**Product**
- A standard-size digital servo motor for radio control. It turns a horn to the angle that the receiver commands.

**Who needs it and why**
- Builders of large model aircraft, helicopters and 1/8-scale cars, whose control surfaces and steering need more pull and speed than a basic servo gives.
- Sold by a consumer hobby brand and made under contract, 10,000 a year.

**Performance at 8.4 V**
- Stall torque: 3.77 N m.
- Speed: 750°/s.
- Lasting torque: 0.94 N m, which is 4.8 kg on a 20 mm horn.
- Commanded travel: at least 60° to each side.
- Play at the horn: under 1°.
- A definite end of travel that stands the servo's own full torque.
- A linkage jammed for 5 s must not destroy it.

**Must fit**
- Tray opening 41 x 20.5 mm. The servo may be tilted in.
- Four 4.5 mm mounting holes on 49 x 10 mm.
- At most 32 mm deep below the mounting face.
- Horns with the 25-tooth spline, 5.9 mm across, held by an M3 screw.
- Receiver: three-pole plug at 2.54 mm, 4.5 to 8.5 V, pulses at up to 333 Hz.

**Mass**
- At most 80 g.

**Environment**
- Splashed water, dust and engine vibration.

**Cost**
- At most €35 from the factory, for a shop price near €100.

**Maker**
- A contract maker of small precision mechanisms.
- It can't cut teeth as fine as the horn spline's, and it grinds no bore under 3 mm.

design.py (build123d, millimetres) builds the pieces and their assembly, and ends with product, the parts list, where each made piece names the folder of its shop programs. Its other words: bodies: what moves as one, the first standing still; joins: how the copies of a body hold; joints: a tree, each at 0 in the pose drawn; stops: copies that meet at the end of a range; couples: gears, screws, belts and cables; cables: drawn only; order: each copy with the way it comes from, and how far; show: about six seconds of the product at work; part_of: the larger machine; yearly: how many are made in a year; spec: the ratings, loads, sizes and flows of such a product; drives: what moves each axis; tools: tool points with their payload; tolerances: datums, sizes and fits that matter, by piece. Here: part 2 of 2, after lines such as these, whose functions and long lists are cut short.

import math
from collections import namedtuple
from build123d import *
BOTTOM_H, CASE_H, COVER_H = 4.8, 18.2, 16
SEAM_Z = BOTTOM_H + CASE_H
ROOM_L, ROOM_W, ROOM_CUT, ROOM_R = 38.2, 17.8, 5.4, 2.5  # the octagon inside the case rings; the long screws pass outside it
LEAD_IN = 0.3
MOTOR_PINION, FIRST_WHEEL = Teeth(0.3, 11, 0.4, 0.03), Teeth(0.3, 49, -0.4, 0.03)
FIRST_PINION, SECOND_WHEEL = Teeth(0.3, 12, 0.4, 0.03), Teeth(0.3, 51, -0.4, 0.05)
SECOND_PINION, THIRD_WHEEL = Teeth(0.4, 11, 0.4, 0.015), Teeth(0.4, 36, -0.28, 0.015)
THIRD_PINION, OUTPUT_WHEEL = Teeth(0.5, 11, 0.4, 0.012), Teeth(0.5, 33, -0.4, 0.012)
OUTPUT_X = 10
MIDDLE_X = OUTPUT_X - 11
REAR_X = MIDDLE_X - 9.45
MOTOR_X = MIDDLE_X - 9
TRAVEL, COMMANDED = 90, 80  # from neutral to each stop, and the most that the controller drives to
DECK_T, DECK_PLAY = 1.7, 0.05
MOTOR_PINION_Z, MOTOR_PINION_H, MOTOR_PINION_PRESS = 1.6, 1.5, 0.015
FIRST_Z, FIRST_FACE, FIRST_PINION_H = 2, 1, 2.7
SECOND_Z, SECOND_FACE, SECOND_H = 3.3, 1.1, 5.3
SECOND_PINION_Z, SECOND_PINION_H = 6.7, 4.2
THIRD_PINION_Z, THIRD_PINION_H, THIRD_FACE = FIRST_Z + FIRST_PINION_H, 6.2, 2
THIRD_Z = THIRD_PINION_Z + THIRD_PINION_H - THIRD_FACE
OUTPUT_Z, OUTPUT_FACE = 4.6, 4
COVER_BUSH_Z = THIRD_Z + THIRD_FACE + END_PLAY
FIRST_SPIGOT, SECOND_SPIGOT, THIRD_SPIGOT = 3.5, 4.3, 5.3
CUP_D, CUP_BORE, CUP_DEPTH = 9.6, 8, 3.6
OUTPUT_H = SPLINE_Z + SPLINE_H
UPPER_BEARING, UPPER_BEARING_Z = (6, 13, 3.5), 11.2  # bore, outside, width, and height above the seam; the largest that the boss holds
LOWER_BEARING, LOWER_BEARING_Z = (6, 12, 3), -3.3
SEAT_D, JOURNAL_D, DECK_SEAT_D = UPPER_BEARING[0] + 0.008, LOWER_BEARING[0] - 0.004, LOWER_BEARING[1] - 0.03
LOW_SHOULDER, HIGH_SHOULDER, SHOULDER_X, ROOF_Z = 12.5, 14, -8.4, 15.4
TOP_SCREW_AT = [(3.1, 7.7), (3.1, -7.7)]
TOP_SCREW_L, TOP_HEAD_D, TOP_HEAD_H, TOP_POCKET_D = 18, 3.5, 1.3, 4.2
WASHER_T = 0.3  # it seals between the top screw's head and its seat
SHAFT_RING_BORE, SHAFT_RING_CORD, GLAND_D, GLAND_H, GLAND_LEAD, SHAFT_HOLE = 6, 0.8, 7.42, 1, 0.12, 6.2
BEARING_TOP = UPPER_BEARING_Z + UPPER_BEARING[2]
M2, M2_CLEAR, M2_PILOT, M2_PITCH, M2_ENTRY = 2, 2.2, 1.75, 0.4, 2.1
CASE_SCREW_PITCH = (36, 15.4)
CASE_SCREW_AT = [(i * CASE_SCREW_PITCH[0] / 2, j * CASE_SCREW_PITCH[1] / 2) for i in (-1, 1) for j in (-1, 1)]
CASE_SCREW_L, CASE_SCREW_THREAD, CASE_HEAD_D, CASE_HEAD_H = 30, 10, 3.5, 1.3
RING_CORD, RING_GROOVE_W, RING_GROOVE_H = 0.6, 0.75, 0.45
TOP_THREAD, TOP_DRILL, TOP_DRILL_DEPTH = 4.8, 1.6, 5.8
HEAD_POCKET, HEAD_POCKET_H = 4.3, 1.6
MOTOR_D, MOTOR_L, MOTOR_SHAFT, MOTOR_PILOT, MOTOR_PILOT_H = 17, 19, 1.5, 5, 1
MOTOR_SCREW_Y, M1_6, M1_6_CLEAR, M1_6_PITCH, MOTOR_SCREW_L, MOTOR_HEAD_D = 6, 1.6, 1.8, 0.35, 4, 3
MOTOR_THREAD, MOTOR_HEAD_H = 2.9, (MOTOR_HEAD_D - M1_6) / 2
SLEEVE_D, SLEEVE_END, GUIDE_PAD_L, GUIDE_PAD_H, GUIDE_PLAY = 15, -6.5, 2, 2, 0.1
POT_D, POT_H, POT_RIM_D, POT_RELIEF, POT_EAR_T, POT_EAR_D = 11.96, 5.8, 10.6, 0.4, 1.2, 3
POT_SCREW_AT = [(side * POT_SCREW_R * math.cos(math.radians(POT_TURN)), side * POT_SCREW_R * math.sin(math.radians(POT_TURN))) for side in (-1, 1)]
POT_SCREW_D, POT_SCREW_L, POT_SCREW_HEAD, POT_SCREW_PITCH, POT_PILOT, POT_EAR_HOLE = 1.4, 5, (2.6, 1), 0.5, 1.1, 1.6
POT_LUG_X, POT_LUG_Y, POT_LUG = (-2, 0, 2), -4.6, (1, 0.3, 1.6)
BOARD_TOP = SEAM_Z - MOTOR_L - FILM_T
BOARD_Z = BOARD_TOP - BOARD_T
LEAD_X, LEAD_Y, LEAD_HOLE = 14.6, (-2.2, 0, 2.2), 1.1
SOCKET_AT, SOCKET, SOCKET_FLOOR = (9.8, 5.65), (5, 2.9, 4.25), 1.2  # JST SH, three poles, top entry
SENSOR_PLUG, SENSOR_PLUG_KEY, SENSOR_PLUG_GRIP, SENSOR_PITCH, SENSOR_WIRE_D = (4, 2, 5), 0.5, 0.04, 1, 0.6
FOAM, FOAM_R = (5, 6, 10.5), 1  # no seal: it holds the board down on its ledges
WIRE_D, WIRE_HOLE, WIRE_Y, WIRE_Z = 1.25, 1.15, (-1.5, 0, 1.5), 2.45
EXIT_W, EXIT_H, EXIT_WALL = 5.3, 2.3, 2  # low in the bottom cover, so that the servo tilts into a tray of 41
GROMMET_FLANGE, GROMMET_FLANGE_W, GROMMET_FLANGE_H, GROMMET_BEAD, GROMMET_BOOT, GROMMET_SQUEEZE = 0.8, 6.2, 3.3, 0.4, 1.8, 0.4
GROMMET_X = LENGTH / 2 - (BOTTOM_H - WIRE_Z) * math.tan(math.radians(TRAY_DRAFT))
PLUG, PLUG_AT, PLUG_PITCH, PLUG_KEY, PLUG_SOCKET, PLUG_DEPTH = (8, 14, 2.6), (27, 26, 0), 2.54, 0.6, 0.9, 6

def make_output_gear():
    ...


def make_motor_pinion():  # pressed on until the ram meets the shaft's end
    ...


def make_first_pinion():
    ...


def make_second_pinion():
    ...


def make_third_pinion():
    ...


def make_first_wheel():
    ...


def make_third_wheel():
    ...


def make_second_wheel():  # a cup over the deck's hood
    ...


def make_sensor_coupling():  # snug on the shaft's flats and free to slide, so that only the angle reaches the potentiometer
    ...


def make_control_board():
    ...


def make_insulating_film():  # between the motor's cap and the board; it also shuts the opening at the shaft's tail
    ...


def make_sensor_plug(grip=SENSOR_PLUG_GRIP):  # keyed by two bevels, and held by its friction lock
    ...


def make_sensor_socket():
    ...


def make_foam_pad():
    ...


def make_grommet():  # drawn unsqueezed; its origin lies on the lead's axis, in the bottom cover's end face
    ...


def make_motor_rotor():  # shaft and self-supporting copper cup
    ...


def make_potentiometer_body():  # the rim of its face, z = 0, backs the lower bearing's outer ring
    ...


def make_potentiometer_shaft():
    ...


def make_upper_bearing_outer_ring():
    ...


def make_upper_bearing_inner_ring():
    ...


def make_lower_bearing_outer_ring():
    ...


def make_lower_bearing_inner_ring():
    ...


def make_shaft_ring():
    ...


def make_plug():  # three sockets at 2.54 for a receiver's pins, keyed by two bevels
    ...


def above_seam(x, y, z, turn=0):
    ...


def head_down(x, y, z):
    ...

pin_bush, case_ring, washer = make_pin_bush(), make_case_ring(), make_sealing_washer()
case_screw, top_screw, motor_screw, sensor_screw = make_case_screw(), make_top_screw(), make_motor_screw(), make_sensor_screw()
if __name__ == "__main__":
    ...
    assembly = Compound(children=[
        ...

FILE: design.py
        above_seam(MOTOR_X, 0, 0) * make_motor_rotor(),  # Motor rotor-1
        above_seam(MOTOR_X, 0, MOTOR_PINION_Z) * make_motor_pinion(),  # Motor pinion-1
        above_seam(MIDDLE_X, 0, FIRST_Z) * make_first_wheel(),  # First wheel-1
        above_seam(MIDDLE_X, 0, FIRST_Z) * make_first_pinion(),  # First pinion-1
        above_seam(REAR_X, 0, SECOND_Z, 180) * make_second_wheel(),  # Second wheel-1
        above_seam(REAR_X, 0, SECOND_PINION_Z, 180) * make_second_pinion(),  # Second pinion-1
        above_seam(MIDDLE_X, 0, THIRD_Z) * make_third_wheel(),  # Third wheel-1
        above_seam(MIDDLE_X, 0, THIRD_PINION_Z) * make_third_pinion(),  # Third pinion-1
        above_seam(OUTPUT_X, 0, OUTPUT_Z) * make_output_gear(),  # Output gear-1
        above_seam(OUTPUT_X, 0, LOWER_BEARING_Z) * make_sensor_coupling(),  # Sensor coupling-1
        above_seam(OUTPUT_X, 0, LOWER_BEARING_Z) * make_lower_bearing_inner_ring(),  # Lower bearing inner ring-1
        above_seam(OUTPUT_X, 0, LOWER_BEARING_Z) * make_lower_bearing_outer_ring(),  # Lower bearing outer ring-1
        above_seam(OUTPUT_X, 0, UPPER_BEARING_Z) * make_upper_bearing_inner_ring(),  # Upper bearing inner ring-1
        above_seam(OUTPUT_X, 0, UPPER_BEARING_Z) * make_upper_bearing_outer_ring(),  # Upper bearing outer ring-1
        above_seam(OUTPUT_X, 0, BEARING_TOP + GLAND_H / 2) * make_shaft_ring(),  # Shaft ring-1
        above_seam(OUTPUT_X, 0, LOWER_BEARING_Z) * make_potentiometer_body(),  # Potentiometer body-1
        above_seam(OUTPUT_X, 0, LOWER_BEARING_Z) * make_potentiometer_shaft(),  # Potentiometer shaft-1
        Location((0, 0, BOARD_Z)) * make_control_board(),  # Control board-1
        Location((*SOCKET_AT, BOARD_TOP)) * make_sensor_socket(),  # Sensor socket-1
        Location((*SOCKET_AT, BOARD_TOP + SOCKET_FLOOR)) * make_sensor_plug(),  # Sensor plug-1
        Location((MOTOR_X, 0, BOARD_TOP)) * make_insulating_film(),  # Insulating film-1
        above_seam(OUTPUT_X, 0, LOWER_BEARING_Z - POT_H - FOAM[2]) * make_foam_pad(),  # Foam pad-1
        Location((GROMMET_X, 0, WIRE_Z)) * make_grommet(),  # Grommet-1
        Location(PLUG_AT) * make_plug(),  # Plug-1
        *[Location((0, 0, z)) * case_ring for z in (SEAM_Z + RING_GROOVE_H / 2, BOTTOM_H - RING_GROOVE_H / 2)],  # Case ring
        *[above_seam(x, y, HIGH_SHOULDER - WASHER_T) * washer for x, y in TOP_SCREW_AT],  # Sealing washer
        *[head_down(x, y, HEAD_POCKET_H) * case_screw for x, y in CASE_SCREW_AT],  # Case screw
        *[above_seam(x, y, HIGH_SHOULDER) * top_screw for x, y in TOP_SCREW_AT],  # Top screw
        *[above_seam(MOTOR_X, side * MOTOR_SCREW_Y, DECK_T) * motor_screw for side in (-1, 1)],  # Motor screw
        *[head_down(OUTPUT_X + x, y, SEAM_Z + SLEEVE_END - POT_EAR_T) * sensor_screw for x, y in POT_SCREW_AT],  # Sensor screw
    ])


def copies(piece, count):
    return [f"{piece}-{k + 1}" for k in range(count)]


def made(piece, material, finish, **more):
    return {piece: {"folder": piece.lower().replace(" ", "_"), "material": material, "finish": finish, **more}}


def thread(male, d, pitch, start, end):
    return {"male": male, "d": d, "pitch": pitch, "from": start, "to": end}


def shaft(name, body, x, **more):
    return {"name": name, "type": "hinge", "on": "housing", "moves": body, "at": [x, 0, SEAM_Z + OUTPUT_Z], "axis": [0, 0, 1], **more}


def lead_wire(k, finish):
    y, turn_x = WIRE_Y[k], PLUG_AT[0] - WIRE_Y[k]
    return {"d": WIRE_D, "finish": finish, "through": [
        ["housing", [LEAD_X, LEAD_Y[k], BOARD_Z - WIRE_D / 2], [1, 0, 0]],
        ["housing", [GROMMET_X - EXIT_WALL - GROMMET_FLANGE, y, WIRE_Z], [1, 0, 0]],
        ["housing", [GROMMET_X + GROMMET_BOOT, y, WIRE_Z], [1, 0, 0]],
        ["housing", [turn_x + 1, 7, WIRE_Z - 0.5], [0, 1, -0.1]],
        ["housing", [PLUG_AT[0] - (k - 1) * PLUG_PITCH, PLUG_AT[1], PLUG[2] / 2], [0, 1, 0]]]}


def sensor_wire(k, finish):
    """From a lug of the potentiometer to the sensor plug, in a loop round the foam that lets the board come 20 out of the case."""
    lug_x, lug_z, plug_z = OUTPUT_X + POT_LUG_X[k], SEAM_Z + LOWER_BEARING_Z - POT_H - POT_LUG[2], BOARD_TOP + SOCKET_FLOOR + SENSOR_PLUG[2]
    out = (2 - k) * 0.7
    return {"d": SENSOR_WIRE_D, "finish": finish, "through": [
        ["housing", [lug_x, POT_LUG_Y, lug_z], [0, 0, -1]],
        ["housing", [13.8, POT_LUG_Y, 8 - out], [1, 0, -0.2]],
        ["housing", [16.4 + out, -1, 8.2 - out], [0, 1, 0.4]],
        ["housing", [13.4, SOCKET_AT[1] - 0.4, 11.9 + out], [-1, 0.3, 0.1]],
        ["housing", [SOCKET_AT[0] + (k - 1) * SENSOR_PITCH, SOCKET_AT[1], plug_z], [0, 0, -1]]]}


def place(at, position, **more):
    return {"at": at, "position": position, **more}


def graded(at, d, size):
    return {"features": [{"at": at, "d": d, "size": size}]}


GEAR_STEEL, TOUGH_STEEL, HOUSING, BLACK = "case-hardening steel 16MnCr5", "alloy steel 42CrMo4", "PA6-GF30", "#2f2c35 plastic"
MOTOR_NAME = "coreless DC motor 17 x 19, 8.4 V, 23400 rpm, 25.5 mN m and 7.5 A at stall, with suppression capacitor"
POT_NAME = "servo potentiometer 12 mm, 5 kOhm, 220 degrees"
UPPER_NAME, LOWER_NAME = "ball bearing 686, open, 6 x 13 x 3.5, clearance MC4 for its press", "ball bearing MR126, open, 6 x 12 x 3"
UP, DOWN = [0, 0, 1], [0, 0, -1]
STALL_TORQUE = 3.77  # N m at 8.4 V

product = {
    "name": "Standard-size digital RC servo with a finned aluminium case",
    "yearly": 10000,
    "part_of": "radio-controlled model",
    "pieces": {
        **made("Gear cover", HOUSING, BLACK),
        **made("Gear deck", HOUSING, BLACK),
        **made("Bottom cover", HOUSING, BLACK),
        **made("Middle case", "aluminium 6063-T6", "#918a94 anodised aluminium", threads=[thread(False, M2, M2_PITCH, [x, y, CASE_H], [x, y, CASE_H - TOP_THREAD]) for x, y in TOP_SCREW_AT]),
        **made("Label", "PET", "#b9c232 plastic"),
        **made("Output gear", GEAR_STEEL, "steel"),
        **made("Third wheel", GEAR_STEEL, "steel"),
        **made("Third pinion", GEAR_STEEL, "steel"),
        **made("Second wheel", GEAR_STEEL, "steel"),
        **made("Second pinion", GEAR_STEEL, "steel"),
        **made("First wheel", TOUGH_STEEL, "steel"),
        **made("First pinion", GEAR_STEEL, "steel"),
        **made("Motor pinion", TOUGH_STEEL, "steel"),
        **made("Pin bush", "brass C360", "brass"),
        **made("Deck bush", "brass C360", "brass"),
        **made("Sensor coupling", "acetal (POM)", "white plastic"),
        **made("Control board", "FR4", "green plastic"),
        **made("Insulating film", "PET", "clear"),
        **made("Foam pad", "foam", "dark grey foam"),
        **made("Grommet", "rubber NBR", "black rubber"),
        "Motor stator": {"bought": MOTOR_NAME, "material": "steel", "finish": "zinc steel", "grams": 18,
                         "threads": [thread(False, M1_6, M1_6_PITCH, [0, side * MOTOR_SCREW_Y, 0], [0, side * MOTOR_SCREW_Y, -MOTOR_THREAD]) for side in (-1, 1)]},
        "Motor rotor": {"bought": MOTOR_NAME, "material": "steel", "finish": "copper", "grams": 2.5},
        "Potentiometer body": {"bought": POT_NAME, "material": "PBT-GF30", "finish": "black plastic", "grams": 1.3},
        "Potentiometer shaft": {"bought": POT_NAME, "material": "brass", "finish": "brass", "grams": 0.35},
        "Upper bearing outer ring": {"bought": UPPER_NAME, "material": "bearing steel 100Cr6", "finish": "steel", "grams": 1},
        "Upper bearing inner ring": {"bought": UPPER_NAME, "material": "bearing steel 100Cr6", "finish": "steel", "grams": 0.9},
        "Lower bearing outer ring": {"bought": LOWER_NAME, "material": "bearing steel 100Cr6", "finish": "steel", "grams": 0.7},
        "Lower bearing inner ring": {"bought": LOWER_NAME, "material": "bearing steel 100Cr6", "finish": "steel", "grams": 0.6},
        "Middle pin": {"bought": "hardened and ground needle roller DIN 5402, 2 x 13.8", "material": "bearing steel 100Cr6", "finish": "steel"},
        "Rear pin": {"bought": "hardened and ground needle roller DIN 5402, 2 x 9.8", "material": "bearing steel 100Cr6", "finish": "steel"},
        "Case screw": {"bought": "thread-forming screw M2 x 30, pan head to JIS B 1111, cross recess", "material": "steel", "finish": "zinc steel",
                       "threads": [thread(True, M2, -M2_PITCH, [0, 0, CASE_SCREW_THREAD - CASE_SCREW_L], [0, 0, -CASE_SCREW_L])]},
        "Top screw": {"bought": "button-head socket screw M2 x 18, with thread lock", "material": "steel", "finish": "blackened steel",
                      "threads": [thread(True, M2, M2_PITCH, [0, 0, 0], [0, 0, -TOP_SCREW_L])]},
        "Motor screw": {"bought": "countersunk screw ISO 7046, M1.6 x 4, with thread lock", "material": "steel", "finish": "blackened steel",
                        "threads": [thread(True, M1_6, M1_6_PITCH, [0, 0, -MOTOR_HEAD_H], [0, 0, -MOTOR_SCREW_L])]},
        "Sensor screw": {"bought": "pan-head screw for plastics, 1.4 x 5", "material": "steel", "finish": "zinc steel",
                         "threads": [thread(True, POT_SCREW_D, -POT_SCREW_PITCH, [0, 0, 0], [0, 0, -POT_SCREW_L])]},
        "Shaft ring": {"bought": "O-ring 6 x 0.8, NBR", "material": "rubber NBR", "finish": "black rubber"},
        "Case ring": {"bought": "O-ring 30 x 0.6, NBR", "material": "rubber NBR", "finish": "black rubber"},
        "Sealing washer": {"bought": "nylon sealing washer 2 x 3.5 x 0.3", "material": "PA6", "finish": "black plastic"},
        "Sensor socket": {"bought": "JST SH header BM03B-SRSS-TB, 3 poles at 1.0", "material": "PA6", "finish": "white plastic", "grams": 0.06},
        "Sensor plug": {"bought": "JST SH housing SHR-03V-S, crimped to three 30 AWG wires", "material": "PBT-GF30", "finish": "white plastic", "grams": 0.05},
        "Plug": {"bought": "servo plug, 3 poles at 2.54, crimped to a 22 AWG lead", "material": "PA6", "finish": "black plastic", "grams": 0.6},
    },
    "bodies": {
        "housing": ["Middle case-1"],
        "output": ["Output gear-1", "Sensor coupling-1", "Potentiometer shaft-1", "Lower bearing inner ring-1", "Upper bearing inner ring-1"],
        "third gear": ["Third wheel-1", "Third pinion-1"],
        "second gear": ["Second wheel-1", "Second pinion-1"],
        "first gear": ["First wheel-1", "First pinion-1"],
        "rotor": ["Motor rotor-1", "Motor pinion-1"],
    },
    "joins": [
        ["Motor pinion-1", "Motor rotor-1", "press"],
        ["First pinion-1", "First wheel-1", "press"],
        ["Second pinion-1", "Second wheel-1", "press"],
        ["Third pinion-1", "Third wheel-1", "press"],
        ["Sensor coupling-1", "Output gear-1", "press"],
        ["Lower bearing outer ring-1", "Gear deck-1", "press"],
        ["Upper bearing inner ring-1", "Output gear-1", "press"],
        ["Deck bush-1", "Gear deck-1", "press"],
        ["Pin bush-1", "Gear cover-1", "press"],
        ["Pin bush-2", "Gear cover-1", "press"],
        ["Control board-1", "Motor stator-1", "solder"],
        ["Sensor socket-1", "Control board-1", "solder"],
        ["Sensor plug-1", "Sensor socket-1", "press"],
        # These three are self-adhesive.
        ["Insulating film-1", "Motor stator-1", "glue"],
        ["Foam pad-1", "Potentiometer body-1", "glue"],
        ["Label-1", "Gear cover-1", "glue"],
    ],
    "joints": [
        shaft("output", "output", OUTPUT_X, range=[-TRAVEL, TRAVEL]),
        shaft("third gear", "third gear", MIDDLE_X),
        shaft("second gear", "second gear", REAR_X),
        shaft("first gear", "first gear", MIDDLE_X),
        shaft("motor", "rotor", MOTOR_X),
    ],
    "stops": [{"joint": "output", "at": side * TRAVEL, "between": ["Output gear-1", "Gear deck-1"]} for side in (-1, 1)],
    "couples": [
        {"follows": "third gear", "drive": "output", "ratio": -OUTPUT_WHEEL.count / THIRD_PINION.count, "between": ["Third pinion-1", "Output gear-1"]},
        {"follows": "second gear", "drive": "third gear", "ratio": -THIRD_WHEEL.count / SECOND_PINION.count, "between": ["Second pinion-1", "Third wheel-1"]},
        {"follows": "first gear", "drive": "second gear", "ratio": -SECOND_WHEEL.count / FIRST_PINION.count, "between": ["First pinion-1", "Second wheel-1"]},
        {"follows": "motor", "drive": "first gear", "ratio": -FIRST_WHEEL.count / MOTOR_PINION.count, "between": ["Motor pinion-1", "First wheel-1"]},
    ],
    # 186:1 at 80% turns the motor's 25.5 mN m into the stall torque; a quarter of that lasts. 0.08 s for 60 degrees.
    "drives": [{"joint": "output", "by": ["Motor stator-1", "Motor rotor-1"], "rated": 0.94, "peak": STALL_TORQUE, "speed": 750, "brake": False}],
    "tools": [{"on": "Output gear-1", "at": [OUTPUT_X, 0, SEAM_Z + OUTPUT_Z + OUTPUT_H], "payload_kg": 4.8}],
    # Supply: 4.5 to 8.5 V from the receiver, by the red and brown wires to J1; the orange wire brings the command pulse.
    # It gives 1.9 A at the rated torque, within the plug's 3 A, and 7.5 A at stall, for under 2 s.
    # Logic: 3.3 V, 15 mA, from the regulator U2 for the controller U1, the current amplifier U3, the thermistor and the potentiometer.
    # Motor: the bridge Q1 to Q4 drives it through its two terminals, which are soldered into the board.
    # Potentiometer: three wires and a keyed plug to the socket J2; its wiper goes to the controller's 12-bit converter.
    # Protection: the controller reads the shunt R17 and sums the winding's heat. At 125 C, 1.8 s into a stall from cold, it folds the current
    # back to what keeps that temperature. A stall of 5 s, or 85 C at the thermistor R16 between the motor's terminals, cuts the torque further.
    # The firmware that does this, holds the angle and keeps 10 degrees off the stops is left out here
    # There is no brake and no stop button: cutting the supply takes the torque away.
    "cables": [
        *[lead_wire(k, finish) for k, finish in enumerate(("orange plastic", "red plastic", "brown plastic"))],
        *[sensor_wire(k, finish) for k, finish in enumerate(("red plastic", "white plastic", "black plastic"))],
    ],
    "order": [
        {"group": "motor", "steps": [
            {"put": ["Motor stator-1", "Motor rotor-1"]},
            {"put": ["Motor pinion-1"], "from": UP, "travel": 5},  # with the shaft's tail on an anvil
            {"put": ["Insulating film-1"], "from": DOWN, "travel": 5}]},
        {"group": "deck", "steps": [
            {"put": ["Gear deck-1"]},
            {"put": ["Deck bush-1", "Rear pin-1"], "from": UP, "travel": 10},
            {"put": ["Lower bearing outer ring-1", "Lower bearing inner ring-1"], "from": DOWN, "travel": 10},
            {"put": ["@motor"], "from": DOWN, "travel": 12},
            {"put": copies("Motor screw", 2), "from": UP, "travel": 15}]},
        *[{"group": f"{name.lower()} gear", "steps": [{"put": [f"{name} wheel-1"]}, {"put": [f"{name} pinion-1"], "from": way, "travel": 8}]}
          for name, way in (("First", UP), ("Second", UP), ("Third", DOWN))],
        {"group": "output gear", "steps": [{"put": ["Output gear-1"]}, {"put": ["Sensor coupling-1"], "from": DOWN, "travel": 8}]},
        {"group": "cover", "steps": [{"put": ["Gear cover-1"]}, {"put": copies("Pin bush", 2), "from": DOWN, "travel": 16}]},
        {"put": ["Middle case-1"]},
        {"put": ["@deck"], "from": UP, "travel": 25},  # heat paste joins the motor's can to its seat; it is left out
        {"put": ["Case ring-1"], "from": UP, "travel": 16},
        # Each gear goes down alone; the grease on teeth and pins is left out
        {"put": ["Middle pin-1"], "from": UP, "travel": 15},
        {"put": ["@first gear"], "from": UP, "travel": 15},
        {"put": ["@second gear"], "from": UP, "travel": 15},
        {"put": ["@output gear"], "from": UP, "travel": 20},  # its lug enters the deck's track, along the long axis
        {"put": ["@third gear"], "from": UP, "travel": 18},
        {"put": ["Upper bearing inner ring-1", "Upper bearing outer ring-1"], "from": UP, "travel": 12},  # with the journal on an anvil, through the bay
        {"put": ["Shaft ring-1"], "from": UP, "travel": 8},
        {"put": ["@cover"], "from": UP, "travel": 22},
        {"put": copies("Sealing washer", 2), "from": UP, "travel": 8},
        {"put": copies("Top screw", 2), "from": UP, "travel": 25},
        # The potentiometer goes in and comes out from below. Its key fits one way, and its flats enter only with the wiper at the lug's angle.
        {"put": ["Potentiometer body-1", "Potentiometer shaft-1"], "from": DOWN, "travel": 22},
        {"put": copies("Sensor screw", 2), "from": DOWN, "travel": 20},
        {"put": ["Foam pad-1"], "from": DOWN, "travel": 12},
        # The lead is threaded through the grommet and soldered first, and the bottom cover waits 50 along it; the sensor is plugged in outside the case.
        {"group": "board", "steps": [{"put": ["Control board-1"]}, {"put": ["Sensor socket-1"], "from": UP, "travel": 8}, {"put": ["Sensor plug-1"], "from": UP, "travel": 8}]},
        {"put": ["@board"], "from": DOWN, "travel": 15},
        {"group": "bottom", "steps": [
            {"put": ["Bottom cover-1"]},
            {"put": ["Grommet-1"], "path": [[-5, 0, 0], [0, 0, 8]]},
            {"put": ["Case ring-2"], "from": UP, "travel": 5}]},
        {"put": ["@bottom"], "from": DOWN, "travel": 10},
        {"put": copies("Case screw", 4), "from": DOWN, "travel": 32},
        {"put": ["Label-1"], "from": UP, "travel": 6},
        {"put": ["Plug-1"], "from": UP, "travel": 10},
    ],
    "show": [
        {"move": {"output": 60}, "seconds": 1},
        {"move": {"output": -60}, "seconds": 1.5},
        {"move": {"output": COMMANDED}, "seconds": 1.2},
        {"move": {"output": -COMMANDED}, "seconds": 1.5},
        {"move": {"output": 0}, "seconds": 0.8},
    ],
    # Deck and cover set the centres of the meshes, so the seats of each are cut in one set-up; the rear pin's hole stays as moulded.
    "tolerances": {
        "Gear deck": {"datums": [[0, ROOM_W / 4, 0], [MIDDLE_X, 0, DECK_T / 2], [OUTPUT_X, 0, LOWER_BEARING_Z + 1]],
                      "features": [place([OUTPUT_X, 0, LOWER_BEARING_Z + 1], 0.03, d=DECK_SEAT_D), place([MOTOR_X, 0, MOTOR_PILOT_H - LEAD_IN], 0.03), place([REAR_X, 0, SECOND_PINION_Z - 1], 0.12)]},
        "Gear cover": {"datums": [[CASE_SCREW_PITCH[0] / 2 + 1.6, CASE_SCREW_PITCH[1] / 2, 0], [MIDDLE_X, 0, COVER_BUSH_Z + 1.5], [OUTPUT_X, 0, BEARING_TOP - 1]],
                       "features": [place([OUTPUT_X, 0, BEARING_TOP - 1], 0.03, d=UPPER_BEARING[1]), place([REAR_X, 0, COVER_BUSH_Z + 1.5], 0.03)]},
        # The bores of the gears' press fits; the motor is ordered with its shaft ground to h5
        "Motor pinion": graded([0, 0, MOTOR_PINION_H / 2], MOTOR_SHAFT - MOTOR_PINION_PRESS, "H6"),
        "First wheel": graded([0, 0, FIRST_FACE / 2], FIRST_SPIGOT, "H7"),
        "Second wheel": graded([0, 0, (CUP_DEPTH + SECOND_H) / 2], SECOND_SPIGOT, "H7"),
        "Third wheel": graded([0, 0, THIRD_FACE / 2], THIRD_SPIGOT, "H7")},
    "spec": {"grams": 66, "volts": 8.4, "mates": [["Output gear-1", "M3"]],
             "loads": [{"joint": "output", "newton_metres": STALL_TORQUE}]},
}
